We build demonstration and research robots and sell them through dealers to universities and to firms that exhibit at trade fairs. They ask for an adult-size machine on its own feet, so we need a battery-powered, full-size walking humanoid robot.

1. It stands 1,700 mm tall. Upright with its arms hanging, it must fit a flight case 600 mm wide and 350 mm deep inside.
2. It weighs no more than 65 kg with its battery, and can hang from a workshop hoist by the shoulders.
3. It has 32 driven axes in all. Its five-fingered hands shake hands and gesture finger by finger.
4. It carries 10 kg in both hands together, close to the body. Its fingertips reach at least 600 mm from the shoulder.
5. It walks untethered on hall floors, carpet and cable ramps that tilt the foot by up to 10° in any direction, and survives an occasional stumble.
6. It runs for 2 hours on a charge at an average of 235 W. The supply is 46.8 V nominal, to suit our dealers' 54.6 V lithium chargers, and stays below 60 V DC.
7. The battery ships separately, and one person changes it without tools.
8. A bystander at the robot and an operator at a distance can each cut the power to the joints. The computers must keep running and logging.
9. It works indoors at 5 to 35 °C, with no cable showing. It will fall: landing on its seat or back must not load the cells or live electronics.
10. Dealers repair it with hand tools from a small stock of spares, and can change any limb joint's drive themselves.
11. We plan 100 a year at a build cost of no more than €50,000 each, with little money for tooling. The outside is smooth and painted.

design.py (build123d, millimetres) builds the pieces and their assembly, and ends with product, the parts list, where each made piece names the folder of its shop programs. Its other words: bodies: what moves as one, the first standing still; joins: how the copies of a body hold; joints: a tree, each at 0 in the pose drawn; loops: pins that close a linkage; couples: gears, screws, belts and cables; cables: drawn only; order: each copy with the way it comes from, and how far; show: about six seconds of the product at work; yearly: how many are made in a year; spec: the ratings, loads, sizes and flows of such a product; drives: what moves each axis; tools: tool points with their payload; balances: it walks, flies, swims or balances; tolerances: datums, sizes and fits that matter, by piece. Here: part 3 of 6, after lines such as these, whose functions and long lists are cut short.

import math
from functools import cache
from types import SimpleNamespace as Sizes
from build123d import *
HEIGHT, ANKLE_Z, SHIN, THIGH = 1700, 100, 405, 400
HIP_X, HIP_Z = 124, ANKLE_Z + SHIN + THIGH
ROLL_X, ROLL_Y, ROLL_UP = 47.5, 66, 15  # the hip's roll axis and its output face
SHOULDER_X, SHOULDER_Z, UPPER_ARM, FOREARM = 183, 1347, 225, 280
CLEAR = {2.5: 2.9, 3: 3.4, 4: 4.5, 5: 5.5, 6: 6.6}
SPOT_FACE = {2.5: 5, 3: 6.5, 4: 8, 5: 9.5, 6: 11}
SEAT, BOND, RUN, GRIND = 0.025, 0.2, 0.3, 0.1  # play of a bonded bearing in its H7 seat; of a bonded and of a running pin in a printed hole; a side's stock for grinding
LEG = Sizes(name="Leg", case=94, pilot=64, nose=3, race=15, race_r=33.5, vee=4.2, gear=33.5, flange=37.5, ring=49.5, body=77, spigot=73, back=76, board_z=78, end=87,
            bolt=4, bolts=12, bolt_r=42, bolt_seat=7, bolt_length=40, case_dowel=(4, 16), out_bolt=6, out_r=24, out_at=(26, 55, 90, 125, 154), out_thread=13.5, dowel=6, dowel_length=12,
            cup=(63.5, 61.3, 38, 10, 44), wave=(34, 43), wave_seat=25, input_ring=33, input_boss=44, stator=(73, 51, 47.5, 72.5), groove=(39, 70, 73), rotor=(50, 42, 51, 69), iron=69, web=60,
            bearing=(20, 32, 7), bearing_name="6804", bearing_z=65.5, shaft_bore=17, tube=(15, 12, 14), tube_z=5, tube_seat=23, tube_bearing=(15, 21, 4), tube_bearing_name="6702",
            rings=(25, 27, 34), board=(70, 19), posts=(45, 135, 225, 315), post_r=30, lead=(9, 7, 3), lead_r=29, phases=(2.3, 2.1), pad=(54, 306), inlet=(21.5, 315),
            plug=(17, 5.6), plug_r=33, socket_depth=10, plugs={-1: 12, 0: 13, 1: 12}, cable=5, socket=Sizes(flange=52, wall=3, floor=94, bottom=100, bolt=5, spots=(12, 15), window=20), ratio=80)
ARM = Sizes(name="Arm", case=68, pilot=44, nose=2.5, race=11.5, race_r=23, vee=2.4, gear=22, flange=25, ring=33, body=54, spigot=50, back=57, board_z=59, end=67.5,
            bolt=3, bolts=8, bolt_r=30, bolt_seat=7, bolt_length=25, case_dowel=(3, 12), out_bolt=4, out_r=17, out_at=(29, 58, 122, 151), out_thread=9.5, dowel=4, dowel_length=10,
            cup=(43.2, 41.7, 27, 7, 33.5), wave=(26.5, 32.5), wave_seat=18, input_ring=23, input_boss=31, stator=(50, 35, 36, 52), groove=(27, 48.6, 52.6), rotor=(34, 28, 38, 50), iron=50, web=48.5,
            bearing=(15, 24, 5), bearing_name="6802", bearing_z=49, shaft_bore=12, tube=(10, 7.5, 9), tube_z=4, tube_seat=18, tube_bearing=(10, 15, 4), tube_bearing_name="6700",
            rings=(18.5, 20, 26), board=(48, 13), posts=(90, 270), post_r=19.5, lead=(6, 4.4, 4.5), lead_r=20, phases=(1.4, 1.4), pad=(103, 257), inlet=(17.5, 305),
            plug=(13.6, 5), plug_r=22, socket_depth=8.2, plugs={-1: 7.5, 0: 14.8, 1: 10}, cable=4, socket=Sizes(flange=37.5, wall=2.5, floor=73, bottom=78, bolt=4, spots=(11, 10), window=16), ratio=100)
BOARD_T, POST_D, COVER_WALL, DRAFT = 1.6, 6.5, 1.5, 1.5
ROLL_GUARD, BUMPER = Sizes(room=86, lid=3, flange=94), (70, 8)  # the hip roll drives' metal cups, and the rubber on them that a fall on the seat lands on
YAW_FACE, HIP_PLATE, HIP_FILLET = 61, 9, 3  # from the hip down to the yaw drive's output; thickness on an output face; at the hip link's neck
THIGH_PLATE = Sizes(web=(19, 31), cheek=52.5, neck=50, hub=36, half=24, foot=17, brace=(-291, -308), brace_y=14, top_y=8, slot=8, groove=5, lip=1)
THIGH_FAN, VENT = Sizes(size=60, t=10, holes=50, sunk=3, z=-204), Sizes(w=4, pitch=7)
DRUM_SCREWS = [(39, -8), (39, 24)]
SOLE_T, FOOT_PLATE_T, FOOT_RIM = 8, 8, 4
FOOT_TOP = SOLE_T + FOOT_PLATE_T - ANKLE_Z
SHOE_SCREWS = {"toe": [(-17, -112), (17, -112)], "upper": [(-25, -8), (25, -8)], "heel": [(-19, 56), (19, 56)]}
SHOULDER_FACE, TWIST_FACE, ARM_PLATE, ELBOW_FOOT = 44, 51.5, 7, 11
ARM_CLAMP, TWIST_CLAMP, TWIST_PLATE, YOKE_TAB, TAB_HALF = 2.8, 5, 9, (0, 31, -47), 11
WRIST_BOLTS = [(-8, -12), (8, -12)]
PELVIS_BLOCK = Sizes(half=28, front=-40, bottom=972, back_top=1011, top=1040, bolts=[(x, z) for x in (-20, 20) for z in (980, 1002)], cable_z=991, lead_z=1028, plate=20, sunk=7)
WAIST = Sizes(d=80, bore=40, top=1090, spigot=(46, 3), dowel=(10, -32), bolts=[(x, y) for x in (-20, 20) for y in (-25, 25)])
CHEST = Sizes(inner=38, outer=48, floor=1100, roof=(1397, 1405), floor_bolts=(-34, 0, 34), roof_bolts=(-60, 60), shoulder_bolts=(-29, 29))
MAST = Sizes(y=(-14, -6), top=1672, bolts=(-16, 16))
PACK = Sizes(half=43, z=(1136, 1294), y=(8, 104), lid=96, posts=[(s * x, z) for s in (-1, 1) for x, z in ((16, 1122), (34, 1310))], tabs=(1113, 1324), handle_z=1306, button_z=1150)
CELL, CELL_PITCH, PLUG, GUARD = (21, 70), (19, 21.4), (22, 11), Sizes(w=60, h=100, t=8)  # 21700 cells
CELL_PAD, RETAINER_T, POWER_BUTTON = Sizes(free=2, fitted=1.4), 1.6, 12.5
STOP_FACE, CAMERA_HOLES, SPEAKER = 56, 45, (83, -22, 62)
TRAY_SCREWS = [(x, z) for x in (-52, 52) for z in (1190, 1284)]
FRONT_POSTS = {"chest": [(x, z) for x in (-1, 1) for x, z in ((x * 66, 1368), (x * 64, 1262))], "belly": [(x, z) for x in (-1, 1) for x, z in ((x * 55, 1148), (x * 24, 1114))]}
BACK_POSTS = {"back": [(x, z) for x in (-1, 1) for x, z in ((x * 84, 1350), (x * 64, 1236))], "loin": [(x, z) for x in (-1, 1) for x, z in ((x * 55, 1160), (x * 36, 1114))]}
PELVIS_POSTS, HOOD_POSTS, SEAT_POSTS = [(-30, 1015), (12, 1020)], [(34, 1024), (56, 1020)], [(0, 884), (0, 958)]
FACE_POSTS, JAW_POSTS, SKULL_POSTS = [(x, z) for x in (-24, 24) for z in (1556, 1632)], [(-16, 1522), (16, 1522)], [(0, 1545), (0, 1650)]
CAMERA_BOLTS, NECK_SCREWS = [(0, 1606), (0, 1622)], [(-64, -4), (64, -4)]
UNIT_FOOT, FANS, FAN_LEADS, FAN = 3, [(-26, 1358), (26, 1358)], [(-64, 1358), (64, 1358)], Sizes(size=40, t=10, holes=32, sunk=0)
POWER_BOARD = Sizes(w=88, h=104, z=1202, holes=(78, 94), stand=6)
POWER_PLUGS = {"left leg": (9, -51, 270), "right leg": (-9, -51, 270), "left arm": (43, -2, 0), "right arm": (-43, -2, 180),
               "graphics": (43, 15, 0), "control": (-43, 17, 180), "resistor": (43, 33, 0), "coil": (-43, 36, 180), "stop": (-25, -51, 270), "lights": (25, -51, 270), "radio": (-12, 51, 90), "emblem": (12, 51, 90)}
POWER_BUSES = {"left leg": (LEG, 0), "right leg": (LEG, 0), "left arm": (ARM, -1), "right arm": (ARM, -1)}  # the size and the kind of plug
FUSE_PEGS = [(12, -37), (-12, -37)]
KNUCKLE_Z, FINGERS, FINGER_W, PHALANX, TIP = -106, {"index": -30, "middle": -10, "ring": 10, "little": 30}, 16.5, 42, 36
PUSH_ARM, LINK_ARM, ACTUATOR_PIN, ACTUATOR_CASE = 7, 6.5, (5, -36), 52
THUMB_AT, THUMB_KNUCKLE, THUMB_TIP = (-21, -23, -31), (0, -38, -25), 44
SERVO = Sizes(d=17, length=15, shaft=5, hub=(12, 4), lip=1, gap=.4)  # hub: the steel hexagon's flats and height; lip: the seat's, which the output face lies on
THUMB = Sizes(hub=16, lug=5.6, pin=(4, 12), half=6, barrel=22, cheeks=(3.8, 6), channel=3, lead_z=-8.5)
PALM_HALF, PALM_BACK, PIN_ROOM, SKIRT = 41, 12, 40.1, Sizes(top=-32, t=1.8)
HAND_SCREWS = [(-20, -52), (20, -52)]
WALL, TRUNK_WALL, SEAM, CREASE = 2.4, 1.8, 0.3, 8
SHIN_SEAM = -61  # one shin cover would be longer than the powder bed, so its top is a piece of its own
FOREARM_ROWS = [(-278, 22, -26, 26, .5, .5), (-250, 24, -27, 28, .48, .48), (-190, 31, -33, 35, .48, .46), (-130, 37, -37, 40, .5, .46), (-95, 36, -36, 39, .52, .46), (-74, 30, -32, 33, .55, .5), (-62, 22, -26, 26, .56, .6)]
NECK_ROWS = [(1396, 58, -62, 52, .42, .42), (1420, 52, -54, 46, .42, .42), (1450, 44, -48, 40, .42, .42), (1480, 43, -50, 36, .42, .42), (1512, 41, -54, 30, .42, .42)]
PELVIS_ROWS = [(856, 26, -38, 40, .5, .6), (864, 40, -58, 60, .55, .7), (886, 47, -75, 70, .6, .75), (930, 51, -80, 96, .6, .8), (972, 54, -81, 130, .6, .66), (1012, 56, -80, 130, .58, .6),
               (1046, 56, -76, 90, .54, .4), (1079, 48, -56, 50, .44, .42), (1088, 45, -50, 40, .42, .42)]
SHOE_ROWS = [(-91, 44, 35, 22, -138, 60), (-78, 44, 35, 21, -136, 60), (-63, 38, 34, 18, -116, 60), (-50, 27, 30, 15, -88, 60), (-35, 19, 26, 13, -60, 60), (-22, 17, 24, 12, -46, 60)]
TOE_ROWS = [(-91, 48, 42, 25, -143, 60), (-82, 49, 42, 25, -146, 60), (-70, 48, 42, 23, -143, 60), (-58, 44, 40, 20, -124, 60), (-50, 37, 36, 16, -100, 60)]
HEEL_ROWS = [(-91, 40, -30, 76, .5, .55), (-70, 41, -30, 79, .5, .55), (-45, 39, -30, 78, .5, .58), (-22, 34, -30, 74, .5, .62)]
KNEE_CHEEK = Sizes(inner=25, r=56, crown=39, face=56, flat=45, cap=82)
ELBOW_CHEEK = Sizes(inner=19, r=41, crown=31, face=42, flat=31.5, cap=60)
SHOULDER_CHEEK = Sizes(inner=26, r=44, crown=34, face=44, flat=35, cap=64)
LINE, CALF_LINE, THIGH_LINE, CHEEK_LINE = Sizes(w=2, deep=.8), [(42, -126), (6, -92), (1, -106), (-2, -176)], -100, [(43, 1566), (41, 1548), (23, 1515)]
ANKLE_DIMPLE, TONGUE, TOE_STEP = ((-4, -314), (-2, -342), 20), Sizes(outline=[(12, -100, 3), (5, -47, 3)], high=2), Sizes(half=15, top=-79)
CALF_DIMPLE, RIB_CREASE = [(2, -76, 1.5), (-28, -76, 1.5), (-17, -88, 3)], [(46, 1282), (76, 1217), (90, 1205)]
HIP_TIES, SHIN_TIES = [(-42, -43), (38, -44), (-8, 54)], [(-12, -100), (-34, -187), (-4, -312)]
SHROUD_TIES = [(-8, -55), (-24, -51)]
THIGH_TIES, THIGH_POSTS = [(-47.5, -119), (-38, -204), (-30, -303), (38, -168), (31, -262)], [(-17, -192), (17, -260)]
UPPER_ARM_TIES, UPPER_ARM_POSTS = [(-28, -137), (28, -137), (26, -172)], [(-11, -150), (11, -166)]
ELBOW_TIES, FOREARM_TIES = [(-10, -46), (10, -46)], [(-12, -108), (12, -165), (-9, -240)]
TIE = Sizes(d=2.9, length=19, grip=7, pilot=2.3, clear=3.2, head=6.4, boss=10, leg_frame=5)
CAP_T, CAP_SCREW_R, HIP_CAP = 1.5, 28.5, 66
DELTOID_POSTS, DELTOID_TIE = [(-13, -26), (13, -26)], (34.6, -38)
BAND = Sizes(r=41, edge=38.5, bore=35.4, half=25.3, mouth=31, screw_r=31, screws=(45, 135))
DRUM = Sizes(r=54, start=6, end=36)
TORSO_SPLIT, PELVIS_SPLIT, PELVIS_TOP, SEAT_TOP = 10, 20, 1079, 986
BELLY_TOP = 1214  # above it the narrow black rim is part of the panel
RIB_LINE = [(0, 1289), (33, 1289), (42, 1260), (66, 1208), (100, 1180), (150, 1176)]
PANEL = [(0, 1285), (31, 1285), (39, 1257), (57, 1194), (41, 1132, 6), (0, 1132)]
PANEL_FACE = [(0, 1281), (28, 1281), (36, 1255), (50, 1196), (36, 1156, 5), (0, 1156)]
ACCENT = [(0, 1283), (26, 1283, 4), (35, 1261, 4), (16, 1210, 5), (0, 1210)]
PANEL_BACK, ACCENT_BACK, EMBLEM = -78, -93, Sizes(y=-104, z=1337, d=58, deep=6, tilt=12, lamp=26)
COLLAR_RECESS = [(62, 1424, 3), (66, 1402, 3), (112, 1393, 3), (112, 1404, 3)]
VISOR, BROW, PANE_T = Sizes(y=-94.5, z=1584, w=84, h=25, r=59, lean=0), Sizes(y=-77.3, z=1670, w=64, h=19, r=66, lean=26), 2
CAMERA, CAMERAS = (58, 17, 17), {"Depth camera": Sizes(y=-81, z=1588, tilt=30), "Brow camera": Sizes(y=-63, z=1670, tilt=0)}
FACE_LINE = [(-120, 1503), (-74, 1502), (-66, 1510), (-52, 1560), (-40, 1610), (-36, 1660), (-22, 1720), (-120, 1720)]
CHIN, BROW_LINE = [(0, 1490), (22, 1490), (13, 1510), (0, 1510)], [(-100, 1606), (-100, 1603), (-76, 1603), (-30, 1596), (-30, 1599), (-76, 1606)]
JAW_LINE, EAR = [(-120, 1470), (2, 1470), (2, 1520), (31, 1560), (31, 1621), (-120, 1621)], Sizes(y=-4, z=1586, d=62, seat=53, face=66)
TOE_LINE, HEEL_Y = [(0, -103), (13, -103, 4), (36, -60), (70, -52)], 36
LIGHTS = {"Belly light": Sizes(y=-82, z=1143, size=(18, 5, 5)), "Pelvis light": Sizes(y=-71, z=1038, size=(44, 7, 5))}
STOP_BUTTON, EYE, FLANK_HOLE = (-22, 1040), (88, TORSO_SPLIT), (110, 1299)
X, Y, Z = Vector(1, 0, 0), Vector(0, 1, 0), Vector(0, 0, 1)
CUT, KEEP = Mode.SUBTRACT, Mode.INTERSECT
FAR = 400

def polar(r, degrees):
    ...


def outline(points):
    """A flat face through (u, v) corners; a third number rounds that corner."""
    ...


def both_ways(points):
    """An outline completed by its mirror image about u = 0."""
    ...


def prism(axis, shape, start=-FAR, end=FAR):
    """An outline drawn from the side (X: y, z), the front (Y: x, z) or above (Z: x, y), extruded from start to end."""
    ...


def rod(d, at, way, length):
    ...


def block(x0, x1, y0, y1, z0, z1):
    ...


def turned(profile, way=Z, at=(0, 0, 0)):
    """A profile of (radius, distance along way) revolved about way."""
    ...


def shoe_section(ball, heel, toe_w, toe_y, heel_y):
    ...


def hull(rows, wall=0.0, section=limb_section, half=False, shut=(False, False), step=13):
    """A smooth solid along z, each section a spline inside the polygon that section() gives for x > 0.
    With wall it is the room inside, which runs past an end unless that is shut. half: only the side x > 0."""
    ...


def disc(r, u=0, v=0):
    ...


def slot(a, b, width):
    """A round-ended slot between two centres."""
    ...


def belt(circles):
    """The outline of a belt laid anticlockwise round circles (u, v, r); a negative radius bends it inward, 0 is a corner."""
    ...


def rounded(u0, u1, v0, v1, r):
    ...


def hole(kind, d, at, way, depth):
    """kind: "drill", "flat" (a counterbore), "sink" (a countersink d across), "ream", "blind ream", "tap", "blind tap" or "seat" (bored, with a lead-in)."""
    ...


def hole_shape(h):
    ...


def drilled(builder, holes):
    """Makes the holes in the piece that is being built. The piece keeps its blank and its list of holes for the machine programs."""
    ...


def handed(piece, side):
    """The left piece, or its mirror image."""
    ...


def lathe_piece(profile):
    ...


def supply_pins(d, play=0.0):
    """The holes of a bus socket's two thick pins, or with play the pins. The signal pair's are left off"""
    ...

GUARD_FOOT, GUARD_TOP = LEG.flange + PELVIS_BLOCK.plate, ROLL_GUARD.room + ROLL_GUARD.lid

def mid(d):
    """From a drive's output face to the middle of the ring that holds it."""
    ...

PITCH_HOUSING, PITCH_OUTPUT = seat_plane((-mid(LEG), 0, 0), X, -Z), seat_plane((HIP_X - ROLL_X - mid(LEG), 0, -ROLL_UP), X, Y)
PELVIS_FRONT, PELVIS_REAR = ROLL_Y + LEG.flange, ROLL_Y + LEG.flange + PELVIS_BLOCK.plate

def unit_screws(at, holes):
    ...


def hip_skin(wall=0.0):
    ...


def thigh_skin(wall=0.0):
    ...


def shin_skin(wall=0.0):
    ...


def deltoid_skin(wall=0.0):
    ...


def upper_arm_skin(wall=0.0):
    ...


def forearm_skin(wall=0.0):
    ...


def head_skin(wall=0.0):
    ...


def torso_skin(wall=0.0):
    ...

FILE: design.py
@cache
def pelvis_skin(wall=0.0):
    z, r = HIP_Z + ROLL_UP, LEG.case / 2 + 4.5 - wall
    seat = Solid.make_loft([(Plane.XZ.offset(-y) * belt([(-ROLL_X, z, r - less), (ROLL_X, z, r - less), *((s * (20 - less), z + 83 - 1.5 * less, r - 36) for s in (1, -1))])).outer_wire()
                            for y, less in ((ROLL_Y + 4 - bool(wall), 0), (PELVIS_REAR + 2, 0), (PELVIS_REAR + 12, 2), (ROLL_Y + GUARD_TOP - 3, 4.5), (ROLL_Y + GUARD_TOP + 3.4 - wall, 8.5))], ruled=True)
    return hull(PELVIS_ROWS, wall, shut=(True, True)).fuse(seat) & block(-FAR, FAR, -FAR, FAR, PELVIS_ROWS[0][0] + 3 * wall - (not wall), PELVIS_TOP + bool(wall))


# ======== Covers. The limbs' are split down the middle
def tie_seat(frame):
    """How far from the middle a cover screw's head sits, if the frame between the halves is twice that thick."""
    return TIE.length - TIE.grip - frame


def post_seat(face):
    return face + 2.6


def half_cover(s, outside, room, cuts, ties, frame=0, posts=(), cap=None):
    """posts: (y, z, face, thread) of screws that hold the inner half to the frame; cap: (z, face, diameter) of a round cap's recess."""
    posts = posts if s < 0 else ()
    bosses = [*(rod(TIE.boss, (frame or -2, y, z), X, FAR) for y, z in ties), *(rod(2 * d + 4, (face, y, z), X, FAR) for y, z, face, d in posts)]
    with BuildPart() as half:
        add(outside)
        add(room.cut(*bosses), mode=CUT)
        for cut in cuts:
            add(cut, mode=CUT)
        if cap:
            add([rod(cap[2] + .4, (cap[1] - CAP_T, 0, cap[0]), X, FAR), rod(cap[2] - 8, (cap[1] - 6, 0, cap[0]), X, FAR)], mode=CUT)
        if s > 0:
            add([rod(TIE.pilot, (-1, y, z), X, frame + TIE.grip + 2.5) for y, z in ties], mode=CUT)
        else:
            add([*(recess((tie_seat(frame), y, z), X, TIE.head, TIE.clear) for y, z in ties), *(recess((post_seat(face), y, z), X, 2 * d + .4, CLEAR[d]) for y, z, face, d in posts)], mode=CUT)
    return half.part


def recess(at, way, head, clear, reach=120):
    """A screw's sunk hole: its head sits at at, and comes in from way."""
    return turned([(0, -14), (clear / 2, -14), (clear / 2, 0), (head / 2, 0), (head / 2, reach), (0, reach)], way, at)


def sunk_line(axis, points, below, start, end):
    """A shallow line in a skin, seen along axis; below is the skin so much deeper."""
    strokes = [prism(axis, slot(a, b, LINE.w), start, end) for a, b in zip(points, points[1:])]
    return strokes[0].fuse(*strokes[1:]).cut(below) if strokes[1:] else strokes[0].cut(below)


def vents(x0, x1, z, count):
    """Slots in a cover's back, about the height z"""
    return [prism(Y, slot((x0, z + k * VENT.pitch), (x1, z + k * VENT.pitch), VENT.w), 35, FAR) for k in range(-(count // 2), count // 2 + 1)]


HIP_CAP_X = mid(LEG) + 6


@cache
def hip_cover(s):
    outside, room, nose = hip_skin(), hip_skin(WALL), mid(LEG) - LEG.nose - .5
    if s < 0:
        return half_cover(s, outside, room, [rod(LEG.case + 3, (18, 0, 0), X, FAR), prism(X, belt([(0, 0, DRUM.r + 1), (90, -66, 0), (90, 90, 0), (-90, 90, 0)]), nose)], HIP_TIES, TIE.leg_frame)
    pad = lambda wall: turned([(0, 30), (44 - wall, 30), (44 - wall, 43 - wall / 2), (37.5 - wall / 2, HIP_CAP_X - 1.2 * wall), (0, HIP_CAP_X - 1.2 * wall)], X)
    return half_cover(s, outside.fuse(pad(0)), room.fuse(pad(WALL)), [vents(7, 24, -6, 7)], HIP_TIES, TIE.leg_frame, cap=(0, HIP_CAP_X, HIP_CAP))


@cache
def thigh_cover(s):
    c, knee = KNEE_CHEEK, -THIGH
    gap = outline([(0, knee), (-14, knee + 58), (50, knee + 124), (90, knee + 124), (90, knee - 90), (-90, knee - 90), (-90, knee + 74), (-34, knee + 74)]) + disc(c.r + 1.5, 0, knee)
    behind = outline([(0, knee), (54, knee + 116), (90, knee + 116), (90, knee)]) - disc(c.r + .5, 0, knee)
    line = sunk_line(X, [(-FAR, THIGH_LINE), (FAR, THIGH_LINE)], thigh_skin(LINE.deep), -.5, FAR)
    f, mouth = THIGH_FAN, THIGH_FAN.size / 2 - 1
    duct = prism(Y, disc(mouth + TRUNK_WALL, 0, f.z) - disc(mouth, 0, f.z), THIGH_PLATE.half + f.t + .5)
    inlet = [vents(5, math.sqrt((mouth - 3) ** 2 - (k * VENT.pitch) ** 2), f.z + k * VENT.pitch, 1)[0] for k in range(-3, 4)]
    return half_cover(s, thigh_skin(), thigh_skin(WALL).cut(duct), [prism(X, gap, -1, c.inner + .2), prism(X, behind, -1), line, inlet], THIGH_TIES,
                      posts=[(y, z, THIGH_PLATE.web[1], 4) for y, z in THIGH_POSTS], cap=(knee, c.face, c.cap))


@cache
def shin_cover(s):
    notch = prism(Y, both_ways([(25, -SHIN - 40), (25, -SHIN + 25), (19, -SHIN + 66, 8)]), -FAR, 0)
    below = shin_skin(LINE.deep)
    lines = [sunk_line(X, CALF_LINE, below, 10, FAR), prism(X, CALF_DIMPLE, 10).cut(below), vents(7, 24, -160, 5), *([prism(X, slot(*ANKLE_DIMPLE), 10).cut(below)] if s < 0 else [])]
    return half_cover(s, shin_skin(), shin_skin(WALL), [rod(99, (-1, 0, 0), X, FAR), rod(14, (-1, -34, -34), X, FAR), notch, *lines, prism(Y, rounded(-28, 28, -SHIN - 40, -SHIN + 104, 8), -1, FAR)], SHIN_TIES + SHROUD_TIES, TIE.leg_frame)


@cache
def upper_arm_cover(s):
    c, elbow = ELBOW_CHEEK, -UPPER_ARM
    gap = outline([(0, elbow), (-29, elbow + 77), (-90, elbow + 77), (-90, elbow - 90), (90, elbow - 90), (90, elbow)]) + disc(c.r + 1, 0, elbow)
    arch = prism(Y, rounded(-c.inner - .2, c.inner + .2, elbow - 99, elbow + 76, 10))
    room = upper_arm_skin(WALL).cut(rod(c.cap + 2, (c.face - CAP_T - 1.2, 0, elbow), X, FAR))
    return half_cover(s, upper_arm_skin(), room, [prism(X, gap, -1) & arch], UPPER_ARM_TIES,
                      posts=[(y, z, mid(ARM) + ARM_PLATE, 3) for y, z in UPPER_ARM_POSTS], cap=(elbow, c.face, c.cap))


def make_elbow_cover(s):
    """The dark tongue round the elbow drive. Left and right arm share both halves."""
    r, w, end = ELBOW_CHEEK.r - 1, ELBOW_CHEEK.inner - 1, FOREARM_ROWS[-1][0] + SEAM
    shape = lambda less: belt([(0, 0, r - less), (-36, -47, -16 - less), (less - 19, end - less, 0), (19 - less, end - less, 0), (36, -47, -16 - less)])
    tongue = prism(X, shape(0), 0, w)
    tongue = tongue.chamfer(1.5, None, [e for e in tongue.faces().sort_by(Axis.X)[-1].edges() if e.center().Z > end + 1])
    cuts = [rod(ARM.case + 3, (-1, 0, 0), X, FAR), block(-1, 4.2, -FAR, FAR, -FAR, end + 4), block(-1, FAR, -4, 4, -39.5, 0)]
    return handed(half_cover(s, tongue, prism(X, shape(WALL), -1, w - WALL), cuts, ELBOW_TIES, 4), s)


@cache
def forearm_cover(s):
    return half_cover(s, forearm_skin(), forearm_skin(WALL), [block(-1, 4.3, -17, 17, -80, 0), block(-1, 11, -4, 4, -80, 0)], FOREARM_TIES, 4)


def calf_cover(s):
    with BuildPart() as cover:
        add(shin_cover(s) & block(-FAR, FAR, -FAR, FAR, -2 * FAR, SHIN_SEAM - SEAM))
    return cover.part


def knee_shroud(s):
    """The shin cover's top, between the thigh's cheeks. It stays on when the shin cover comes off."""
    with BuildPart() as shroud:
        add(shin_cover(s) & block(-FAR, FAR, -FAR, FAR, SHIN_SEAM, FAR))
    return shroud.part


def make_limb_cover(half, s, side):
    return handed(half(s), s * side)


def make_liner(n):
    """The dark wall behind the slot that lets the knee or the elbow bend. From the joint's axis; its top is bonded under the frame."""
    with BuildPart() as liner:
        add(prism(X, [(n.y, n.foot), (n.y + 2, n.foot), (n.y + 7, n.top - 3, 2), (n.y + 16, n.top - 3), (n.y + 16, n.top), (n.y, n.top, 3)]))
        add(prism(Y, both_ways([(n.half + n.flare, n.foot), (n.half + n.flare, n.top - 24), (n.half, n.top)])), mode=KEEP)
    return liner.part


def make_cap(d, screws=False):
    with BuildPart() as cap:
        with BuildSketch():
            Circle(d / 2)
            if screws:
                with PolarLocations(CAP_SCREW_R, 4, 45):
                    Circle(1.3, mode=CUT)
        extrude(amount=CAP_T)
    return cap.part


def cap_screws():
    return [polar(CAP_SCREW_R, 45 + 90 * k) for k in range(4)]


@cache
def left_shoulder_cover(s):
    """s: -1 the front half, 1 the back half."""
    c, (tie_x, tie_z) = SHOULDER_CHEEK, DELTOID_TIE
    posts = [(x, -mid(ARM) - ARM_PLATE, z) for x, z in DELTOID_POSTS] if s < 0 else [YOKE_TAB]
    bosses = [rod(TIE.boss, (tie_x, -FAR, tie_z), Y, 2 * FAR), *(rod(10, p, s * Y, FAR) for p in posts), *(rod(6, (x, s * 39, z), s * Y, FAR) for x, z in cap_screws())]
    gap = outline([(0, 0), (28, -26), (70, -6), (70, 70), (-70, 70), (-70, -63), (-22, -50)]) + disc(BAND.r + 1.3)
    with BuildPart() as half:
        add(deltoid_skin())
        add(deltoid_skin(WALL).cut(*bosses), mode=CUT)
        add(block(-FAR, FAR, *sorted((0, -s * FAR)), -FAR, FAR), mode=CUT)
        add(prism(Y, gap, -c.inner - .2, c.inner + .2), mode=CUT)
        add([rod(c.cap + .4, (0, s * (c.face - CAP_T), 0), s * Y, FAR), rod(44, (0, 0, 0), s * Y, FAR)], mode=CUT)
        if s < 0:  # a groove for the lead under the coupler
            add(rod(ARM.cable + 1.4, (0, -mid(ARM) - ARM_PLATE - ARM.cable / 2, -30), -Z, 14), mode=CUT)
        add([*(recess((x, s * post_seat(abs(y)), z), s * Y, 6.4, CLEAR[3]) for x, y, z in posts), *(rod(1.7, (x, s * c.face, z), -s * Y, 10) for x, z in cap_screws())], mode=CUT)
        add(recess((tie_x, tie_seat(0), tie_z), Y, TIE.head, TIE.clear) if s > 0 else rod(TIE.pilot, (tie_x, 1, tie_z), -Y, TIE.grip + 2.5), mode=CUT)
    return half.part


def make_shoulder_cover(s, side):
    return handed(left_shoulder_cover(s), side)


def band_screws():
    return [(z, y) for y, z in (polar(BAND.screw_r, a) for a in BAND.screws)]


def make_shoulder_band(side):
    """The ring between the shoulder's cheeks; its top runs on to the chest."""
    b, chest = BAND, -SHOULDER_FACE - .5
    crown = [(b.bore, -b.half), (b.edge, -b.half), (b.r, -9, 40), (b.r, 9, 40), (b.edge, b.half), (b.bore, b.half)]
    with BuildPart() as band:
        add(turned(crown, Y))
        add(prism(X, [(y, r - .1, *rest) for r, y, *rest in [(b.mouth + 2, -b.half + .2), *crown[1:-1], (b.mouth + 2, b.half - .2)]], chest, 0).cut(rod(2 * b.bore + 2, (0, -FAR, 0), Y, 2 * FAR)))
        add(turned([(ARM.body / 2 + .5, 4), (b.bore + 1, 4), (b.bore + 1, 6.4), (ARM.body / 2 + .5, 6.4)], Y) & block(-4, FAR, -FAR, FAR, -FAR, FAR))
        add(block(-FAR, -20, -FAR, FAR, -b.mouth, b.mouth), mode=CUT)
        add([rod(CLEAR[3], (x, 0, z), Y, 8) for x, z in band_screws()], mode=CUT)
    return handed(band.part, side)


def make_hip_drum(side):
    d, face = DRUM, PITCH_OUTPUT.origin.X - HIP_PLATE
    with BuildPart() as drum:
        add(turned([(d.r - 16, d.start), (d.r, d.start, 12), (d.r, d.end), (d.r - WALL, d.end), (d.r - WALL, d.start + WALL, 12 - WALL), (d.r - 16, d.start + WALL)], X, (0, 0, -ROLL_UP)))
        add(rod(2 * d.r - 2, (face - 2.6, 0, -ROLL_UP), X, 2.6) & block(-FAR, FAR, 31, FAR, -FAR, FAR))
        add([block(-FAR, FAR, 45, FAR, -FAR, FAR), block(face, FAR, 20, FAR, -42, FAR), block(-FAR, face - 2.6, 30, FAR, -29, 27)], mode=CUT)
        add([rod(CLEAR[3], (face, y, z - ROLL_UP), -X, 3) for y, z in DRUM_SCREWS], mode=CUT)
    return handed(drum.part, side)


# ---- Shoes
@cache
def shoe_room():
    return hull(SHOE_ROWS, WALL, shoe_section, shut=(False, True), step=9)


def toe_zone(gap):
    return prism(Z, both_ways([*((x, y + gap, *r) for x, y, *r in TOE_LINE), (70, -200)]))


def shoe_posts(kind, reach):
    return [prism(Z, slot((x, y), (x * reach, y), 9), FOOT_TOP, FOOT_TOP + (60 if kind == "toe" else 12)) for x, y in SHOE_SCREWS[kind]]


def shoe_pilots(kind):
    """The screws' holes, and the room of the foot plate's rim."""
    return [*(rod(TIE.pilot, (*p, FOOT_TOP - 1), Z, 10.5) for p in SHOE_SCREWS[kind]), block(-FAR, FAR, -FAR, FAR, -FAR, SOLE_T + FOOT_RIM + 2 * SEAM - ANKLE_Z)]


def make_toe_cap():
    with BuildPart() as cap:
        add(hull(TOE_ROWS, 0, shoe_section, step=7))
        add(toe_zone(0), mode=KEEP)
        add(shoe_room().cut(*shoe_posts("toe", 1.02)), mode=CUT)
        add((hull(TOE_ROWS, WALL + .6, shoe_section, shut=(False, True), step=7) & toe_zone(-2 * WALL)).cut(*shoe_posts("toe", 1.02)), mode=CUT)
        add(prism(Y, rounded(-TOE_STEP.half, TOE_STEP.half, -FAR, TOE_STEP.top, 3), -FAR, TOE_LINE[0][1]).cut(hull(TOE_ROWS, 1.2, shoe_section, step=7)), mode=CUT)
        add(shoe_pilots("toe"), mode=CUT)
    return cap.part


def make_shoe_upper():
    with BuildPart() as upper:
        add(hull(SHOE_ROWS, 0, shoe_section, step=9))
        add(hull(SHOE_ROWS, -TONGUE.high, shoe_section, step=9) & prism(Z, both_ways(TONGUE.outline), -FAR, SHOE_ROWS[-1][0] - 1))
        add(shoe_room().cut(*shoe_posts("upper", 2)), mode=CUT)
        add([toe_zone(SEAM), prism(X, [(-38, 0), (-28, -47, 10), (HEEL_Y, -47), (HEEL_Y, -FAR), (FAR, -FAR), (FAR, 0)])], mode=CUT)
        add(shoe_pilots("upper"), mode=CUT)
    return upper.part


def make_heel_cap():
    with BuildPart() as cap:
        add(hull(HEEL_ROWS))
        add(hull(HEEL_ROWS, WALL + .6).cut(*shoe_posts("heel", 3)), mode=CUT)
        add(prism(X, [(-FAR, 0), (-FAR, -FAR), (HEEL_Y + SEAM, -FAR), (HEEL_Y + SEAM, -58), (62, -21), (62, 0)]), mode=CUT)
        add(shoe_pilots("heel"), mode=CUT)
    return cap.part


# ---- Pelvis, torso and head
def front_view(points, start=-FAR, end=FAR, grow=0.0):
    """A shape that is drawn for x > 0, both ways, along y."""
    face = outline(both_ways(points))
    return prism(Y, Face(face.outer_wire().offset_2d(grow)) if grow else face, start, end)

def ahead(y):
    return block(-FAR, FAR, -FAR, y, 0, 2 * HEIGHT)


def posts_from(y, s, spots, d=11):
    return [rod(d, (x, y, z), s * Y, FAR) for x, z in spots]


def pilots_from(y, spots):
    return [rod(TIE.pilot, (x, y + 1, z), -Y, 13) for x, z in spots]


def recesses_from(y, spots):
    return [recess((x, post_seat(y), z), Y, 8.4, CLEAR[4]) for x, z in spots]


def hip_openings():
    opening = [(-58, HIP_Z - 70, 40), (ROLL_Y + 4.5, HIP_Z - 70), (ROLL_Y + 4.5, HIP_Z + 72, 10), (-58, HIP_Z + 72, 52)]
    opening = outline(opening) + disc(38, 2, HIP_Z + 70)  # the hip's dome swings into this arch as the leg spreads
    return [prism(X, opening, *sorted((s * 27, s * FAR))) for s in (-1, 1)]


def pelvis_front(gap, reach):
    """The front cover's share of the pelvis, which runs back between the legs."""
    y, crotch = PELVIS_SPLIT + gap, HIP_Z - 5
    return prism(X, [(-FAR, 0), (reach, 0), (reach, crotch), (y, crotch), (y, HEIGHT), (-FAR, HEIGHT)])


def light_seat(name, grow=0.0):
    """The slot of a light bar and the room for its flange; grown, the pad that holds it."""
    y, z, (w, h, _) = vars(LIGHTS[name]).values()
    around = lambda width, start, end: prism(Y, slot((-w / 2, z), (w / 2, z), width), start, end)
    return [around(h + 3 + grow, -FAR, y)] if grow else [around(h, -FAR, y), around(h + 3.4, y, y + 12)]


def side_posts(spots):
    return [rod(12, (s * PELVIS_BLOCK.half, y, z), s * X, FAR) for s in (-1, 1) for y, z in spots]


def side_recesses(spots):
    return [recess((s * post_seat(PELVIS_BLOCK.half), y, z), s * X, 8.4, CLEAR[4]) for s in (-1, 1) for y, z in spots]


def make_pelvis_cover():
    y, z = STOP_BUTTON
    vents = [(x + 4.5 * (k % 2), 922 + 8 * k) for k in range(7) for x in range(-27, 28, 9) if abs(x + 4.5 * (k % 2)) < 29 - 1.6 * k]
    with BuildPart() as cover:
        add(pelvis_skin() & pelvis_front(0, ROLL_Y - 12))
        add(rod(28, (-STOP_FACE, y, z), X, 12))
        add(pelvis_skin(TRUNK_WALL).cut(*side_posts(PELVIS_POSTS), rod(28, (3 - STOP_FACE, y, z), -X, 9), *light_seat("Pelvis light", 2)), mode=CUT)
        add([*hip_openings(), rod(16.2, (-FAR, y, z), X, FAR - 40), rod(30, (-STOP_FACE, y, z), -X, 9), rod(22, (3 - STOP_FACE, y, z), X, 10)], mode=CUT)
        add([*light_seat("Pelvis light"), prism(Y, slot((-20, 909), (20, 909), 4), -FAR, 0)], mode=CUT)
        with BuildSketch(Plane.XZ.offset(70)):
            with Locations(*vents):
                RegularPolygon(3.7, 6, rotation=30)
        extrude(amount=20, mode=CUT)
        add(side_recesses(PELVIS_POSTS), mode=CUT)
    return cover.part


def make_pelvis_hood():
    with BuildPart() as cover:
        add(pelvis_skin() & block(-FAR, FAR, PELVIS_SPLIT + SEAM, FAR, SEAT_TOP + SEAM, HEIGHT))
        add(pelvis_skin(TRUNK_WALL).cut(*side_posts(HOOD_POSTS)), mode=CUT)
        add([*hip_openings(), *side_recesses(HOOD_POSTS)], mode=CUT)
    return cover.part


def make_seat_cover():
    with BuildPart() as cover:
        add(pelvis_skin() & block(-FAR, FAR, ROLL_Y + 3.5, FAR, 0, SEAT_TOP))
        add(pelvis_skin(TRUNK_WALL).cut(*posts_from(PELVIS_REAR, 1, SEAT_POSTS, 12)), mode=CUT)
        add([*hip_openings(), *(rod(LEG.case + 4.2, (s * ROLL_X, PELVIS_FRONT, HIP_Z + ROLL_UP), -Y, FAR) for s in (-1, 1))], mode=CUT)
        add([*recesses_from(PELVIS_REAR, SEAT_POSTS), *(rod(BUMPER[0] + 1, (s * ROLL_X, ROLL_Y + GUARD_TOP, HIP_Z + ROLL_UP), Y, FAR) for s in (-1, 1))], mode=CUT)
        add([*(prism(Y, slot((-6, z), (6, z), VENT.w), PELVIS_REAR + 20, FAR) for z in range(899, 942, VENT.pitch)),
             *(prism(Z, slot((s * 14, y), (s * 50, y), VENT.w), 0, SEAT_POSTS[0][1]) for s in (-1, 1) for y in range(132, 147, VENT.pitch))], mode=CUT)
    return cover.part


def torso_openings():
    return [rod(ARM.case + 4, (-FAR, 0, SHOULDER_Z), X, 2 * FAR), rod(WAIST.d + 4, (0, 0, 1000), Z, 95), prism(Z, rounded(-55, 55, -61, 50, 52), CHEST.roof[0], HEIGHT),
            *(rod(13, (s * EYE[0], EYE[1], CHEST.roof[1]), Z, 60) for s in (-1, 1))]


def below_ribs(gap, front):
    line = RIB_LINE if front else [(0, RIB_LINE[-1][1]), RIB_LINE[-1]]
    return front_view([(0, 1000), (RIB_LINE[-1][0], 1000), *((x + gap * bool(x), z + gap) for x, z in reversed(line))])


EMBLEM_SEAT = Plane((0, EMBLEM.y, EMBLEM.z), x_dir=X, z_dir=(0, *polar(1, 180 - EMBLEM.tilt))).offset(-EMBLEM.deep)


def make_chest_cover():
    at, out, spots = EMBLEM_SEAT.origin, EMBLEM_SEAT.z_dir, FRONT_POSTS["chest"]
    collars = [prism(Y, [(s * x, *rest) for x, *rest in COLLAR_RECESS], -FAR, -12) for s in (-1, 1)]
    with BuildPart() as cover:
        add(torso_skin() & ahead(TORSO_SPLIT))
        add(torso_skin(TRUNK_WALL).cut(*posts_from(-CHEST.outer, -1, spots, 9), rod(EMBLEM.d + 5, at - out * WALL, out, 30)), mode=CUT)
        add(below_ribs(SEAM, True), mode=CUT)
        add(torso_openings(), mode=CUT)
        add([*(collar.cut(torso_skin(TRUNK_WALL / 2)) for collar in collars), *(rod(4, (s * FLANK_HOLE[0], -CHEST.outer, FLANK_HOLE[1]), -Y, FAR) for s in (-1, 1))], mode=CUT)
        add([sunk_line(Y, [(s * x, z) for x, z in RIB_CREASE], torso_skin(TRUNK_WALL / 2), -FAR, -12) for s in (-1, 1)], mode=CUT)
        add([rod(EMBLEM.d + .4, at, out, 30), rod(12, at, -out, 5), *pilots_from(-CHEST.outer, spots), *(rod(2.5, (s * x, -12, 1428 - x / 4), -Y, 70) for s in (-1, 1) for x in range(74, 104, 6))], mode=CUT)
    return cover.part


def make_belly_cover():
    spots = FRONT_POSTS["belly"]
    with BuildPart() as cover:
        add(torso_skin() & ahead(TORSO_SPLIT))
        add(torso_skin(TRUNK_WALL).cut(*posts_from(-CHEST.outer, -1, spots, 9), front_view(PANEL, -FAR, PANEL_BACK + WALL, 2.5)), mode=CUT)
        add(below_ribs(0, True) & block(-FAR, FAR, -FAR, FAR, 0, BELLY_TOP), mode=KEEP)
        add([torso_openings()[1], front_view(PANEL, -FAR, PANEL_BACK, .2), front_view(PANEL, -FAR, PANEL_BACK + 4, -7), *pilots_from(-CHEST.outer, spots)], mode=CUT)
        add([prism(X, slot((-34, z), (-6, z + 5), 3.5), *sorted((s * 60, s * FAR))) for s in (-1, 1) for z in (1122, 1130, 1138)], mode=CUT)
    return cover.part


def make_belly_panel():
    with BuildPart() as panel:
        add(torso_skin() & front_view(PANEL, -FAR, PANEL_BACK).fuse(below_ribs(0, True) & block(-FAR, FAR, -FAR, PANEL_BACK, BELLY_TOP + SEAM, HEIGHT)))
        add(front_view(PANEL_FACE).cut(torso_skin(WALL)), mode=CUT)
        add([front_view(ACCENT, -FAR, ACCENT_BACK, .2), prism(Y, rounded(-27, 27, 1174, 1271, 6), ACCENT_BACK + 5, 0), *light_seat("Belly light")], mode=CUT)
    return panel.part


def make_accent():
    centre, face = 1250, outline(both_ways(ACCENT))
    crown = outline(both_ways([(x * .72, centre + (z - centre) * .72, *r) for x, z, *r in ACCENT]))
    with BuildPart() as accent:
        add(prism(Y, face, -104, ACCENT_BACK))
        loft([Plane.XZ.offset(104) * face, Plane.XZ.offset(112) * crown])
    return accent.part


def make_emblem():
    r, lamp, face = EMBLEM.d / 2, EMBLEM.lamp / 2 + .15, EMBLEM.deep
    return lathe_piece([(6, 0), (r, 0), (r, face + .5), (r - 1.5, face + 2), (r - 5, face + 2), (lamp + 2, face - 1), (lamp, face - 1), (lamp, 1.5), (6, 1.5)])


def make_lamp():
    with BuildPart() as lamp:
        add(turned([(0, 1.5), (EMBLEM.lamp / 2, 1.5), (EMBLEM.lamp / 2, 8, 3), (0, 8)]))
    return lamp.part


def make_back_cover(kind):
    """kind: "back", the silver upper part, or "loin", the black lower one."""
    spots, (x, z), mouth = BACK_POSTS[kind], FANS[1], FAN.size / 2
    around = lambda wall: rounded(-x - mouth - wall, x + mouth + wall, z - mouth - wall, z + mouth + wall, 3 + wall)
    duct = [prism(Y, around(TRUNK_WALL) - around(0), CHEST.outer + FAN.t + .5)] if kind == "back" else []
    with BuildPart() as cover:
        add(torso_skin() - ahead(TORSO_SPLIT + SEAM))
        add(torso_skin(TRUNK_WALL).cut(*posts_from(CHEST.outer, 1, spots, 12), *duct), mode=CUT)
        add(below_ribs(SEAM * (kind == "back"), False), mode=CUT if kind == "back" else KEEP)
        add([*torso_openings(), *recesses_from(CHEST.outer, spots), prism(Y, lid_outline(1), CHEST.outer, FAR)], mode=CUT)
        if kind == "back":
            add([prism(Y, slot((x - 16, z + k), (x + 16, z + k), 4), CHEST.outer, FAR) for x, z in FANS for k in range(-16, 17, 8)], mode=CUT)
            add([prism(Y, slot((s * 54, k), (s * 76, k), 4), CHEST.outer, FAR) for s in (-1, 1) for k in range(1186, 1219, 8)], mode=CUT)
    return cover.part


def make_neck_sleeve():
    foot = CHEST.roof[1]
    with BuildPart() as neck:
        add(hull(NECK_ROWS))
        add([prism(Z, slot((x, y), (x * .7, y), 10), foot, foot + 2.6) for x, y in NECK_SCREWS])
        add(hull(NECK_ROWS, 2), mode=CUT)
        add([block(-FAR, FAR, -FAR, FAR, 0, foot), *(rod(CLEAR[3], (*p, foot), Z, 3) for p in NECK_SCREWS)], mode=CUT)
    return neck.part


def face_zone(gap):
    chin = front_view([(x - gap * bool(x), z - gap) for x, z in CHIN], -FAR, -60)
    return prism(X, [(y + gap, z - gap) for y, z in FACE_LINE]) - chin


def window_seat(w):
    return Plane((0, w.y, w.z), x_dir=X, z_dir=(0, *polar(1, 90 - w.lean)))


def pane_end(w, r, grow=0.0):
    """From a window's middle to the centre of its round end, at that radius."""
    return (w.w / 2 + grow) * r / w.r - w.h / 2 - grow


def pane(w, deep, thick, grow=0.0):
    """A window's outline on its cylinder, from so deep under its front outward."""
    r = w.r - deep
    end = pane_end(w, r, grow)
    skin = Face.extrude(Edge.make_three_point_arc((-r, w.r, -w.h), (0, deep, -w.h), (r, w.r, -w.h)), Z * 2 * w.h) & prism(Y, slot((-end, 0), (end, 0), w.h + 2 * grow))
    return Solid.thicken(skin.face(), math.copysign(thick, -skin.face().normal_at().Y))


def jaw_zone(gap):
    return prism(X, [(y + gap, z + gap) for y, z in JAW_LINE])


def neck_opening():
    return prism(Z, rounded(-45, 45, -56, 120, 42), 0, NECK_ROWS[-1][0] + 2)


def make_face():
    with BuildPart() as face:
        add(head_skin() & face_zone(0))
        add(head_skin(WALL).cut(*posts_from(MAST.y[0], -1, FACE_POSTS, 9), *(window_seat(w) * pane(w, 2 * PANE_T, 12, 2.2) for w in (VISOR, BROW))), mode=CUT)
        add([rod(9, (x, MAST.y[0], z), -Y, 50) for x, z in FACE_POSTS])
        add([window_seat(w) * pane(w, PANE_T, 8, .3) for w in (VISOR, BROW)], mode=CUT)
        add([*(window_seat(w) * pane(w, 2 * PANE_T + 1, 8, -2) for w in (VISOR, BROW)), *pilots_from(MAST.y[0], FACE_POSTS)], mode=CUT)
        add([prism(X, BROW_LINE).cut(head_skin(1)), *(sunk_line(Y, [(s * x, z) for x, z in CHEEK_LINE], head_skin(1), -FAR, -60) for s in (-1, 1))], mode=CUT)
    return face.part


def make_lens(w):
    with BuildPart() as lens:
        add(pane(w, PANE_T, PANE_T))
    return lens.part


def make_jaw():
    e, z = EAR, JAW_POSTS[0][1]
    inside = [block(-FAR, FAR, MAST.y[0] - 12, MAST.y[0], z - 5, z + 5), *(rod(e.d + 4, (s * (e.seat - WALL), e.y, e.z), s * X, FAR) for s in (-1, 1))]
    with BuildPart() as jaw:
        add(head_skin() & jaw_zone(0))
        add(head_skin(WALL).cut(*inside), mode=CUT)
        add([face_zone(SEAM), neck_opening()], mode=CUT)
        add([*(rod(e.d + .4, (s * e.seat, e.y, e.z), s * X, FAR) for s in (-1, 1)), rod(e.d - 12, (-FAR, e.y, e.z), X, 2 * FAR), *pilots_from(MAST.y[0], JAW_POSTS)], mode=CUT)
    return jaw.part


def make_skull():
    """Both posts stand on the mast; the lower one reaches it inside the jaw."""
    posts = posts_from(MAST.y[1], 1, SKULL_POSTS, 12)
    with BuildPart() as skull:
        add(head_skin())
        add(head_skin(WALL).cut(*posts), mode=CUT)
        add([face_zone(SEAM), jaw_zone(SEAM).cut(*posts), neck_opening()], mode=CUT)
        add(recesses_from(MAST.y[1], SKULL_POSTS), mode=CUT)
    return skull.part


def make_ear():
    r, h = EAR.d / 2, EAR.face - EAR.seat
    return lathe_piece([(r - 5, 0), (r, 0), (r, h - 6), (r - 7, h), (r - 11, h), (r - 12, h - 1), (0, h - 1), (0, h - 3.4), (r - 8, h - 3.4), (r - 5, h - 7)])


# ---- Cameras, battery and what else the trunk carries
def camera_seat(name):
    """A camera's own frame: the middle of its front, with y running to its back."""
    c = CAMERAS[name]
    return Plane((0, c.y, c.z), x_dir=X, z_dir=(0, *polar(1, 90 + c.tilt)))


CAMERA_SCREWS = [(s * CAMERA_HOLES / 2, 0) for s in (-1, 1)]


def make_camera():
    across, deep, high = CAMERA
    with BuildPart() as camera:
        add(prism(Y, slot(((high - across) / 2, 0), ((across - high) / 2, 0), high), 0, deep))
        add([*(rod(3, (x, deep, z), -Y, 5) for x, z in CAMERA_SCREWS), *(rod(high / 2.4, (k * across / 3.6, 0, 0), Y, 1) for k in (-1, 0, 1))], mode=CUT)
    return camera.part


def make_camera_bracket():
    y, deep = MAST.y[0], CAMERA[1]
    at = lambda name, behind, up: tuple(camera_seat(name).from_local_coords((0, deep + behind, up)))[1:]
    with BuildPart() as bracket:
        add(prism(X, [(y, 1598), (y, 1630), at("Brow camera", 8, 5), at("Brow camera", 1, 5), at("Brow camera", 1, -12), (-46, 1620), at("Depth camera", 1, 5), at("Depth camera", 1, -5)], -5, 5))
        for name in CAMERAS:
            add(camera_seat(name) * prism(Y, slot(*CAMERA_SCREWS, 12), deep, deep + 4).cut(*(rod(CLEAR[3], (x, deep, z), Y, 4) for x, z in CAMERA_SCREWS)))
        add(pilots_from(y, CAMERA_BOLTS), mode=CUT)
    return bracket.part


def make_unit(size, holes, fins=False):
    """A cased unit on a flange. It stands on z = 0; y is up on the robot."""
    w, h, tall = size
    with BuildPart() as unit:
        add(prism(Z, rounded(-w / 2, w / 2, -tall / 2, tall / 2, 3), 0, h))
        add(prism(Z, rounded(-holes[0] / 2 - 4, holes[0] / 2 + 4, -holes[1] / 2 - 5, holes[1] / 2 + 5, 3), 0, UNIT_FOOT))
        add([rod(CLEAR[3], (*p, 0), Z, UNIT_FOOT) for p in unit_screws((0, 0), holes)], mode=CUT)
        if fins:
            with Locations((0, 0, h)), GridLocations(8, 1, 11, 1):
                Box(5, tall, 20, mode=CUT)
    return unit.part


def make_fan(f):
    r = f.size / 2
    with BuildPart() as fan:
        with BuildSketch():
            RectangleRounded(f.size, f.size, 3)
            Circle(r - 1.5, mode=CUT)
            Circle(.45 * r)
            with PolarLocations(.7 * r, 7):
                Rectangle(.55 * r + f.sunk, 4, rotation=20)
        extrude(amount=f.t)
        add([recess((*p, f.t - f.sunk), Z, SPOT_FACE[3], CLEAR[3]) for p in unit_screws((0, 0), (f.holes, f.holes))], mode=CUT)
    return fan.part


def make_speaker():
    with BuildPart() as speaker:
        add(prism(Z, rounded(-12, 12, -7.5, 7.5, 2), 0, 5))
        add(prism(Z, slot((-4, 0), (4, 0), 11), 4.4, 5), mode=CUT)
    return speaker.part


def make_stop_button():
    """For a 16 mm panel hole; the panel's face is z = 0."""
    return lathe_piece([(0, -12), (7, -12), (7, -8), (8, -8), (8, 0), (10, 0), (10, 2), (6, 2), (6, 4), (13, 4), (13, 9, 3), (0, 10)])


def make_power_button():
    """For a 12 mm panel hole; the panel's face is z = 0."""
    return lathe_piece([(0, -POWER_BUTTON), (5, -POWER_BUTTON), (5, -11), (6, -11), (6, 0), (7, 0), (7, 1), (4.5, 1.5), (0, 1.5)])


def make_light_bar(w, h, deep):
    """A lens for a slot of that size. It stands on z = 0, with its flange behind the panel."""
    with BuildPart() as bar:
        add([prism(Z, slot((-w / 2, 0), (w / 2, 0), h - .3), 0, deep), prism(Z, slot((-w / 2, 0), (w / 2, 0), h + 3), -2, 0)])
    return bar.part


def make_lifting_eye():
    with BuildPart() as eye:
        add([rod(6, (0, 0, 0), -Z, 8), rod(12, (0, 0, 0), Z, 24)])
        add(Solid.make_torus(8.5, 2.5, Plane((0, 0, 31), z_dir=X)))
    return eye.part


def make_power_board():
    b = POWER_BOARD
    with BuildPart() as board:
        with BuildSketch():
            RectangleRounded(b.w, b.h, 3)
            with GridLocations(*b.holes, 2, 2):
                Circle(1.6, mode=CUT)
            with Locations(*FUSE_PEGS):
                Circle(1.2, mode=CUT)
        extrude(amount=BOARD_T)
        for name, (d, _) in POWER_BUSES.items():
            x, y, way = POWER_PLUGS[name]
            add([Pos(x, y, BOARD_T) * Rot(0, 0, way) * pin for pin in supply_pins(d)], mode=CUT)
    return board.part


def pack_outline(grow):
    return rounded(-PACK.half - grow, PACK.half + grow, PACK.z[0] - grow, PACK.z[1] + grow, 5 + max(grow, -2))


def lid_outline(grow):
    return outline(both_ways([(22 + grow / 2, PACK.tabs[0] - grow, 8), (PACK.half + grow, PACK.z[0] - grow / 2, 5), (PACK.half + grow, PACK.tabs[1] + grow, 8)]))


PACK_Z = sum(PACK.z) / 2
CELL_Y, PLUG_AT = PACK.y[0] + 8, (0, PACK.z[0] + 16)


def lid_screws():
    """At the ends of the two short rows of cells."""
    return [(x * CELL_PITCH[0], PACK_Z + s * 3.25 * CELL_PITCH[1]) for x in (-1.5, 1.5) for s in (-1, 1)]


def plug(start, end, grow=0.0):
    (x, z), (w, h) = PLUG_AT, PLUG
    return block(x - w / 2 - grow, x + w / 2 + grow, start, end, z - h / 2 - grow, z + h / 2 + grow)


def make_pack_plug():
    with BuildPart() as contacts:
        add([plug(PACK.y[0], PACK.y[0] + 2), plug(PACK.y[0] + 2, PACK.y[0] + 5, 2), plug(PACK.y[0] - 8, PACK.y[0], -2)])
    return contacts.part


def make_pack_socket():
    with BuildPart() as contacts:
        add([plug(PACK.y[0] - 2.4, PACK.y[0]), plug(PACK.y[0] - 12, PACK.y[0] - 2.4, 2)])
        add(plug(PACK.y[0] - 8.5, PACK.y[0], -1.9), mode=CUT)
    return contacts.part


def make_battery_tray():
    """The sleeve that guides the pack onto its socket."""
    with BuildPart() as tray:
        add(prism(Y, pack_outline(2.6), PACK.y[0] - 2.4, CHEST.outer + 2.6))
        add([prism(Y, slot((x, z), (x * .8, z), 10), CHEST.outer, CHEST.outer + 2.6) for x, z in TRAY_SCREWS])
        add([prism(Y, pack_outline(.4), PACK.y[0], FAR), prism(Y, rounded(-28, 28, PACK.z[0] + 36, PACK.z[1] - 16, 8)), plug(-FAR, FAR, .15), *(rod(CLEAR[3], (x, 0, z), Y, FAR) for x, z in TRAY_SCREWS)], mode=CUT)
    return tray.part


def make_battery_case():
    with BuildPart() as case:
        add(prism(Y, pack_outline(0), PACK.y[0], PACK.lid))
        add(prism(Y, pack_outline(-2), PACK.y[0] + 2, FAR), mode=CUT)
        add([*(prism(Y, slot((x, z), (x, z + math.copysign(4, z - PACK_Z)), 8), PACK.y[0], PACK.lid) for x, z in lid_screws()),
             *(block(x - 1.5, x + 1.5, PACK.y[0], CELL_Y, PACK.z[0] + 1, PACK.z[1] - 1) for x in (-24, 24))])
        add([plug(-FAR, PACK.y[0] + 2, .15), *pilots_from(PACK.lid, lid_screws())], mode=CUT)
    return case.part


def make_cell_block():
    """26 cells, 13 in series and 2 in parallel, in rows of 6, 7, 7 and 6 between welded holders."""
    (d, length), (across, along) = CELL, CELL_PITCH
    spots = [(x * across, PACK_Z + (k - (n - 1) / 2) * along) for x, n in ((-1.5, 6), (-.5, 7), (.5, 7), (1.5, 6)) for k in range(n)]
    with BuildPart() as cells:
        add([rod(d, (x + math.copysign(1.2, x), CELL_Y, z), Y, length) for x, z in spots])
        add([block(-30, 30, y, y + .6, PACK_Z - 2.6 * along, PACK_Z + 2.6 * along) for y in (CELL_Y, CELL_Y + length - .6)])
        add(block(-11, 11, CELL_Y, CELL_Y + .6, PACK_Z - 3 * along, PACK_Z + 3 * along))
    return cells.part


RETAINER_Y = CELL_Y + CELL[1] + CELL_PAD.fitted
GUARD_Y = RETAINER_Y + RETAINER_T


def over_cells():
    """What covers the cells' ends, between the lid's screws, with a hole for each pole's wire."""
    (low, high), side, step = (PACK.z[0] + 3.5, PACK.z[1] - 3.5), PACK.half - 2.5, 3 * CELL_PITCH[1]
    return outline(both_ways([(17, low), (17, PACK_Z - step), (side, PACK_Z - step), (side, PACK_Z + step), (23, PACK_Z + step), (23, high)])) - [slot((x, PACK_Z + step), (x, PACK_Z + step - 7), 7) for x in (-11, 11)]


def make_cell_pad():
    """As it is before the lid squeezes it."""
    with BuildPart() as pad:
        add(prism(Y, over_cells(), RETAINER_Y - CELL_PAD.free, RETAINER_Y))
    return pad.part


def make_cell_retainer():
    """It insulates the cells' ends and carries the guard. The lid bears on its two bars and so holds the block down on the case's ribs."""
    with BuildPart() as retainer:
        add(prism(Y, over_cells(), RETAINER_Y, PACK.lid))
        add(block(-GUARD.w / 2 - 2, GUARD.w / 2 + 2, GUARD_Y, FAR, 0, HEIGHT), mode=CUT)
    return retainer.part


def make_pack_guard():
    with BuildPart() as guard:
        add(prism(Y, rounded(-GUARD.w / 2, GUARD.w / 2, PACK_Z - GUARD.h / 2, PACK_Z + GUARD.h / 2, 3), GUARD_Y, GUARD_Y + GUARD.t))
    return guard.part


def make_battery_lid():
    """A metal shield with a flush handle. It stands on four posts of the rear plate, so that a fall on the back goes past the cells."""
    front, back = PACK.lid, PACK.y[1]
    with BuildPart() as lid:
        add(prism(Y, lid_outline(0), front, back))
        add([prism(Y, rounded(-GUARD.w / 2 - 2, GUARD.w / 2 + 2, PACK_Z - 53, PACK_Z + 56, 9), front, front + 4), prism(Y, slot((-14, PACK.handle_z), (14, PACK.handle_z), 18))], mode=CUT)
        return drilled(lid, [*(hole("drill", CLEAR[4], (x, front, z), Y, back - front) for x, z in PACK.posts), hole("drill", 12.2, (0, front, PACK.button_z), Y, back - front),
                             *(h for x, z in lid_screws() for h in (hole("drill", TIE.clear, (x, front, z), Y, back - front), hole("flat", 6.5, (x, back, z), -Y, back - front - 4)))])


PACK_POST = PACK.lid - CHEST.outer


def make_pack_post():
    with BuildPart() as post:
        with BuildSketch():
            RegularPolygon(5, 6, major_radius=False)
        extrude(amount=PACK_POST)
        add(rod(4, (0, 0, 0), -Z, 8))
        add(rod(4, (0, 0, PACK_POST), -Z, 10), mode=CUT)
    return post.part


def make_thumb_screw():
    return lathe_piece([(0, -16), (2, -16), (2, 0), (7.5, 0), (8, .5), (8, 6), (7, 7), (0, 7)])


# ======== Hands. A finger's pieces lie straight along -z from their joint, and curl toward -x
PUSH_PIN, LINK_ANCHOR, LINK_PIN = polar(PUSH_ARM, 45), polar(LINK_ARM, 135), polar(LINK_ARM, 45)
LINK_SPAN = math.hypot(LINK_PIN[0] - LINK_ANCHOR[0], PHALANX)
# The three long pins lie loose in the palm, between the hand cover's skirts: piece, diameter and place.
PALM_PINS = [("Pin 3x80", 3, (0, KNUCKLE_Z)), ("Pin 2x80", 2, (LINK_ANCHOR[0], KNUCKLE_Z + LINK_ANCHOR[1])), ("Pin 2x80", 2, ACTUATOR_PIN)]


def pin_hole(d, x, z, play=BOND):
    return rod(d + play, (x, -PALM_HALF - 1, z), Y, 2 * PALM_HALF + 2)


def palm_outline(grow=0.0):
    return both_ways([(22 + grow, grow), (PALM_HALF + grow, -30, 22), (PALM_HALF + grow, KNUCKLE_Z - 6)])


def make_palm(side):
    az, k, ys, (tx, ty, tz) = ACTUATOR_PIN[1], KNUCKLE_Z, FINGERS.values(), THUMB_AT
    lug = tz - THUMB.hub - SERVO.gap
    with BuildPart() as palm:
        add(prism(Y, belt([(PALM_BACK, 0, 0), (-9, -6, 6), (-4.4, k + 4.5, 3.4), (0, k, 5), (PALM_BACK, k + 8, 0)])))
        add(prism(X, palm_outline()), mode=KEEP)
        add(turned([(0, 0), (11.5, 0), (11.5, 14), (10, 17), (0, 17)], Z, THUMB_AT).fuse(rod(23, THUMB_AT, -Z, SERVO.lip)))
        add(rod(23, (tx, ty, tz - SERVO.lip), -Z, 36), mode=CUT)
        add(prism(Z, slot((tx, ty), (tx + 12, ty), 12), lug - THUMB.lug, lug))  # the lug that holds the thumb's lower pivot
        add([Pos(THUMB_AT) * servo_seat(), rod(THUMB.pin[0] + BOND, (tx, ty, lug), -Z, THUMB.lug), block(-4.1, 4.1, -15, 15, -20.3, 0), block(6, FAR, -3, 3, -41, 0)], mode=CUT)
        add([*(block(-1.4, FAR, y - 6.2, y + 6.2, k, az - 3.6) for y in ys), *(block(1, FAR, y - 2.2, y + 2.2, az - 4, az + 4) for y in ys),
             *(block(-FAR, FAR, y - FINGER_W / 2 - .3, y + FINGER_W / 2 + .3, k - 9, k + 10.8) for y in ys)], mode=CUT)
        add([*(recess((8, y, z), X, 7.6, CLEAR[4]) for y, z in WRIST_BOLTS), *(rod(TIE.pilot, (PALM_BACK, y, z), -X, 9) for y, z in HAND_SCREWS), prism(X, slot((-22, -29), (-20, -31), 5), tx + 7), block(7, FAR, -22, -12, -32, -28)], mode=CUT)
        add([block(-FAR, FAR, *sorted((s * PIN_ROOM, s * FAR)), -FAR, SKIRT.top + SEAM) for s in (-1, 1)], mode=CUT)
        for _, d, (x, z) in PALM_PINS:  # with a lead-in at each wall
            add(pin_hole(d, x, z), mode=CUT)
            add([hole_shape(hole("sink", d + 1.2, (x, y, z), -Y, 0)) for y in (PIN_ROOM, *(y - (2.2 if z == az else FINGER_W / 2 + .3) for y in ys))], mode=CUT)
    return handed(palm.part, side)


def make_hand_cover():
    x = PALM_BACK
    with BuildPart() as cover:
        add(prism(X, palm_outline(), x, x + 8))
        add(prism(Y, [(x, 0), (x, KNUCKLE_Z + 4), (x + 3, KNUCKLE_Z + 4), (x + 7, KNUCKLE_Z + 24, 20), (x + 7, -24, 20), (x + 4, 0)]), mode=KEEP)
        add(prism(Z, both_ways([(PALM_HALF + 1, 0), (PALM_HALF + 1, x + 1), (PALM_HALF - 9, x + 8, 14)])).rotate(Axis.Z, -90), mode=KEEP)
        for s in (-1, 1):
            inner, outer = s * (PIN_ROOM + .1), s * (PIN_ROOM + .1 + SKIRT.t)
            add(prism(Y, belt([(x + 1, SKIRT.top, 0), (1, SKIRT.top, 0), (-4.4, KNUCKLE_Z + 4.5, 3.4), (0, KNUCKLE_Z, 5), (x + 1, KNUCKLE_Z + 8, 0)]), *sorted((inner, outer))))
            add(prism(Z, [(x, outer), (x + 1.5, outer), (x + 4, s * 36), (x, s * 36)], KNUCKLE_Z + 8, SKIRT.top))
        add([prism(X, rounded(-14.5, 14.5, -84, -24, 3), x, x + 4.6), prism(X, rounded(-33, 33, -43, -28, 3), x, x + 2.6), *(recess((x + 2.5, y, z), X, TIE.head, TIE.clear) for y, z in HAND_SCREWS)], mode=CUT)
    return cover.part


def make_hand_controller():
    with BuildPart() as board:
        add(prism(X, rounded(-13.5, 13.5, -82, -42, 2), PALM_BACK, PALM_BACK + 4))
    return board.part
